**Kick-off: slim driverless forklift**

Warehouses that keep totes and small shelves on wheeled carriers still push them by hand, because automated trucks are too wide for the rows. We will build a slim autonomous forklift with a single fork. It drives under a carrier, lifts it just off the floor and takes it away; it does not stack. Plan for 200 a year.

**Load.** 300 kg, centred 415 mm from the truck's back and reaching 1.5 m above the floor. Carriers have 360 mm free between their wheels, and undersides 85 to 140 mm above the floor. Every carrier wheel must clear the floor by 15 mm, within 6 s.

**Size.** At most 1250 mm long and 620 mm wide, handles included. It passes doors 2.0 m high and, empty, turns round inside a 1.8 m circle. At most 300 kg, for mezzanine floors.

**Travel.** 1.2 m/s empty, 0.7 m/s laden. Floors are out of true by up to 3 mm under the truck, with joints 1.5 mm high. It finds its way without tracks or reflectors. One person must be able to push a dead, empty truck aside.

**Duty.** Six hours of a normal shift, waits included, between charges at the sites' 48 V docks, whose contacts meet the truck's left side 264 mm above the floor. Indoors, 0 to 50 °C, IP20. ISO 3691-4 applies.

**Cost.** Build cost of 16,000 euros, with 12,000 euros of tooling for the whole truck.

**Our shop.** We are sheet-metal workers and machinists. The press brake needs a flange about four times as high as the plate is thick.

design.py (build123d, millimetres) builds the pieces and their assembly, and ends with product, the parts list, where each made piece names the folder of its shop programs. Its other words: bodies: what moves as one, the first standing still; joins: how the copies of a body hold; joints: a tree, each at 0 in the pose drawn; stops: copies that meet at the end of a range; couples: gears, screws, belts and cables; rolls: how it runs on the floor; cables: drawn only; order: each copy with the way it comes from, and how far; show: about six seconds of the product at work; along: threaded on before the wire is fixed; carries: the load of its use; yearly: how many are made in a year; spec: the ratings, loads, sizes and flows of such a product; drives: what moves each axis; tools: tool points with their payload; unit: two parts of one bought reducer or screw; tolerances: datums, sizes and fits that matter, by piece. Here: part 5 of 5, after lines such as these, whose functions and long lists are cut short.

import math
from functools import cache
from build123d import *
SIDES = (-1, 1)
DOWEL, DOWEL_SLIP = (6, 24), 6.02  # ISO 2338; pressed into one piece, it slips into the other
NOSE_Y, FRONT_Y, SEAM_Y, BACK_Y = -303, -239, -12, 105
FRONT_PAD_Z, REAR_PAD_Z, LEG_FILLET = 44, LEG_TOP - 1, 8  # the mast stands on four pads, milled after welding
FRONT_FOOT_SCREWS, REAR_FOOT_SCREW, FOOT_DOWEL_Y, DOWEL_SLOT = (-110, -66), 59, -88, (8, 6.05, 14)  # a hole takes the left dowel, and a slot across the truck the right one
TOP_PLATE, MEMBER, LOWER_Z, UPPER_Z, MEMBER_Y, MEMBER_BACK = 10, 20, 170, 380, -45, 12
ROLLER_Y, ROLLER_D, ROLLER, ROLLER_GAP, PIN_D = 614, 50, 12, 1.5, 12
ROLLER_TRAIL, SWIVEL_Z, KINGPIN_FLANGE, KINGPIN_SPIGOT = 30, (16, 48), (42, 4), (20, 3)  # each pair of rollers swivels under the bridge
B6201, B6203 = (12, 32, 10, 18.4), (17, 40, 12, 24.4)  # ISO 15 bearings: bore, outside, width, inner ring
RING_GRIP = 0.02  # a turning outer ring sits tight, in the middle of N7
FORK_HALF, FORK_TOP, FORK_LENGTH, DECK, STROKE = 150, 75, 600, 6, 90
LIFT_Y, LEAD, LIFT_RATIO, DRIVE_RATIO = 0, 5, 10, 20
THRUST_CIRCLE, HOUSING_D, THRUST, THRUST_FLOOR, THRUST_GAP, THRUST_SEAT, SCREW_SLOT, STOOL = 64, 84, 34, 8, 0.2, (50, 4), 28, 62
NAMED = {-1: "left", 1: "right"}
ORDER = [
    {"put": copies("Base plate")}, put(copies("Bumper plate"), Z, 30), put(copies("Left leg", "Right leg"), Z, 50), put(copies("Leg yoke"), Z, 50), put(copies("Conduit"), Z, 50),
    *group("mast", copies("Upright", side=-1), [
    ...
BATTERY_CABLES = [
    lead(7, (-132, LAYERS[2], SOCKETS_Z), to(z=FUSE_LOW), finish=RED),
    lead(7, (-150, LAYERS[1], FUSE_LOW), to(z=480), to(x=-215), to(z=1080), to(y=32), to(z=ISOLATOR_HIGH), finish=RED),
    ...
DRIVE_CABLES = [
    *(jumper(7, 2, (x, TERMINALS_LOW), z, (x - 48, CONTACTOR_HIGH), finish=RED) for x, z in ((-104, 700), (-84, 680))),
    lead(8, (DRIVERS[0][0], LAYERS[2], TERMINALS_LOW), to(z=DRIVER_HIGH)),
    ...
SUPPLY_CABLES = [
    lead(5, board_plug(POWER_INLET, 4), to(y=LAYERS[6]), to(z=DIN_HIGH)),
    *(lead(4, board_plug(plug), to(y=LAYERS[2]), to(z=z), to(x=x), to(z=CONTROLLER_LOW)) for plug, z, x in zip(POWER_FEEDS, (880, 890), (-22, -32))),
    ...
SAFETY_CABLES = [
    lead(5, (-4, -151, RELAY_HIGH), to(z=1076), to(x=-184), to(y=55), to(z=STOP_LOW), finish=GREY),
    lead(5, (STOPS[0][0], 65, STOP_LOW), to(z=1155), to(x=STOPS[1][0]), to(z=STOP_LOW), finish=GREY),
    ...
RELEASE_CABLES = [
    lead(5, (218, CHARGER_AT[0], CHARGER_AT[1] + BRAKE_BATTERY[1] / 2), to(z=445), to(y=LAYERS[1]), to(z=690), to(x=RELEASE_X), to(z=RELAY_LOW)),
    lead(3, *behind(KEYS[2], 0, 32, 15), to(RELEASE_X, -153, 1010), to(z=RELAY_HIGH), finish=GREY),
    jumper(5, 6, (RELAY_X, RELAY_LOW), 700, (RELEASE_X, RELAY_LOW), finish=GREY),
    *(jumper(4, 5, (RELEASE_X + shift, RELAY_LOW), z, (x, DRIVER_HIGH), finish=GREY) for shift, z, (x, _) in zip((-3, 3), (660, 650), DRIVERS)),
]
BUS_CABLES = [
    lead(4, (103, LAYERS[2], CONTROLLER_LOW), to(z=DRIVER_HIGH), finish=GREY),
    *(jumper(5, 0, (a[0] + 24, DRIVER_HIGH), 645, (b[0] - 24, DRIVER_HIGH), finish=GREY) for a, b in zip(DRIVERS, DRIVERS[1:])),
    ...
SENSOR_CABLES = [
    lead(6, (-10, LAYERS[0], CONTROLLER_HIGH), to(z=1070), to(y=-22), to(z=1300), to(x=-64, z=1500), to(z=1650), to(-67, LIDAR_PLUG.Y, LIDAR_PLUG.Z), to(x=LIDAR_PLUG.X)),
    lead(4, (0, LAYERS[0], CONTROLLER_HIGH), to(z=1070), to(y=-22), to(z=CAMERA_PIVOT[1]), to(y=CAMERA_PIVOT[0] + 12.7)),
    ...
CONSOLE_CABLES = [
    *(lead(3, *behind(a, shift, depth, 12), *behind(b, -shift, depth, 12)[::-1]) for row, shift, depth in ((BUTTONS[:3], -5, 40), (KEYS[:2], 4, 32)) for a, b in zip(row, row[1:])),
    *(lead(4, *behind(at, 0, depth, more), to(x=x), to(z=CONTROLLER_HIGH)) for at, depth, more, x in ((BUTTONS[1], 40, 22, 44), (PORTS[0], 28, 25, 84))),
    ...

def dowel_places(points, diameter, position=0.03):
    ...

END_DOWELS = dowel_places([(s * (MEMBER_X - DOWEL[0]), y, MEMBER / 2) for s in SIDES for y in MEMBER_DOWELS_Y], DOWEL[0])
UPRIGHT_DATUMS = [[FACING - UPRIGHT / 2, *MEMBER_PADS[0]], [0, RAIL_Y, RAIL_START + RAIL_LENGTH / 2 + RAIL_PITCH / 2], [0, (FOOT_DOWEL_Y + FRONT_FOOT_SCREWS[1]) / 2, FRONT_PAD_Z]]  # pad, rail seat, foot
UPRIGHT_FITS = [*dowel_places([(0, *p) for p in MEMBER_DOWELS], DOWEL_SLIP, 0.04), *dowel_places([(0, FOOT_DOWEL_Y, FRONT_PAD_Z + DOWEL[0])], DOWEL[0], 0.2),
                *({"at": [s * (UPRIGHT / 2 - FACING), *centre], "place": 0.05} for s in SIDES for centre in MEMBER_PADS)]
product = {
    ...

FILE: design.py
    "rolls": {"along": [0, 1, 0], "wheels": [*([f"{NAMED[s]} {joint}", f"{tread}-{k}"] for k, s in enumerate(SIDES, 1) for joint, tread in (("wheel", "Drive tyre"), ("caster wheel", "Caster wheels"))),
                                             *([f"roller {k}", f"Roller tyre-{k}"] for k in range(1, 5))]},
    "tools": [{"on": "Fork deck-1", "at": [0, BACK_Y + 415, FORK_TOP], "payload_kg": 300}],
    "carries": [{"on": ["Fork deck-1"], "newtons": 2943}],
    # Rails
    #   48 V, 63 A: battery, main fuse, isolator, terminal block; 10 mm2 each way. Charging: contact plate to the battery's fused port, dead until docked, 16 A, 2 x 4 mm2 (BATTERY_CABLES).
    #   48 V for the drives, 63 A: terminal block, contactor, terminal block, and a 30 A fuse and 2 x 4 mm2 to each servo driver (DRIVE_CABLES).
    #   24 V, 10 A: converter, on a 10 A fuse ahead of the contactor, to the power board. Its plugs, fused at 2.6 A (SUPPLY_CABLES): J2 controller 0.9 A; J3 sensors and console, through the controller, 1.6 A;
    #     J4 Ethernet switch, Wi-Fi client, safety relay and the drivers' logic 1.1 A; J5 the brakes, through two of the safety relay's contacts in series, 1.2 A, and ahead of them the brake battery's charger, 0.2 A.
    #     Fused at 0.75 A, and switched by the controller through J9, which has a fuse of its own: J6 red, green and blue of the three light bars, looped from socket to socket;
    #     J7 the left and J8 the right lamp, which flash before a turn; J10 the fan.
    #   24 V, 3 A: the brake battery, for the release relay and the two wheel brakes alone; 1 A, so one hour of pushing.
    #   5 V, 1.5 A: the controller's USB ports, for the three cameras and the service port.
    # Static charge: the chassis drains to the floor through the set screws, the pivot shaft, the bushes, the casters' bare seats and their antistatic treads.
    # Drives (DRIVE_CABLES): orange 4 x 2.5 + 2 x 0.5 mm2 for motor and brake, green for the encoder
    #   left wheel, 20 A, 48 A peak: driver 1.  Right wheel: driver 2.  Lift, 4 A, 5 A peak: driver 3, through the grommet.  Each driver switches its motor's brake.
    #   One loop from driver to driver carries CAN, 24 V, the brakes' supply and safe torque off; CAN comes from the controller and goes on to the battery's BMS (BUS_CABLES).
    # Stops (SAFETY_CABLES): both stop buttons, in series on two channels, and the controller's safety output go to the safety relay.
    #   Its instant contacts have the drivers ramp to a stand; 0.7 s later its delayed ones open safe torque off, the contactor's coil and the brakes' supply, so that the brakes fall in whatever a driver does.
    #   Both scanners and the bumper edge go to the controller's safety inputs.
    # Pushing by hand (RELEASE_CABLES): the third key feeds the release relay's coil from the brake battery, past the controller, the safety relay and the isolator.
    #   A break and a make contact for each wheel change its brake over from the driver's output to the brake battery; the lift's brake stays on.
    #   Two more break contacts lie in the stop buttons' two channels, so safe torque off and the contactor stay open for as long as the key is turned.
    # Controller's inputs, each on its own cable with supply and signal (SENSOR_CABLES): navigation lidar and tip lidar, Ethernet; post, carrier and nose camera, USB;
    #   both limit switches, digital inputs.  The load switch's cable hangs in a loop for the stroke; the three from the tip run through the bridge's pin and the conduit.
    # Console (CONSOLE_CABLES): buttons and the first two keys are looped to digital inputs and lamp outputs; screen, network port, USB port and speaker have a plug each on the controller.
    "cables": BATTERY_CABLES + DRIVE_CABLES + SUPPLY_CABLES + SAFETY_CABLES + RELEASE_CABLES + BUS_CABLES + SENSOR_CABLES + CONSOLE_CABLES,
    "tolerances": {"Roller core": {"features": [{"at": [0, 0, ROLLER / 2], "d": B6201[1] - RING_GRIP, "size": "JS6"}]},
                   "Swivel block": {"features": [{"at": [0, 0, z], "d": B6203[1] - RING_GRIP, "size": "JS6"} for z in (SWIVEL_Z[0] + B6203[2] / 2, SWIVEL_Z[1] - B6203[2] / 2)]},
                   "Upright": {"datums": UPRIGHT_DATUMS, "features": UPRIGHT_FITS}, "Left leg": {"features": dowel_places([(0, FOOT_DOWEL_Y, FRONT_PAD_Z - DOWEL[0])], DOWEL_SLIP, 0.2)},
                   "Lower cross member": {"features": END_DOWELS},
                   "Upper cross member": {"features": [{"at": [0, LIFT_Y, MEMBER - THRUST_SEAT[1] / 2], "d": THRUST_SEAT[0], "size": "H7"}, *END_DOWELS]},
                   "Thrust housing": {"features": [{"at": [0, 0, THRUST / 2], "d": B6203[1], "size": "H7"}]}},
    "order": ORDER,
    "show": [{"light": True, "seconds": 0.5}, {"move": {"roll": 600}, "seconds": 1.5}, {"move": {"lift": STROKE}, "seconds": 1.5}, {"move": {"roll": 0}, "seconds": 1.5}, {"move": {"lift": 0}, "seconds": 1.5}],
    "spec": {"grams": 270000, "volts": 48, "watts": 180, "run_hours": 6, "ip": 20, "celsius": [0, 50]},
}
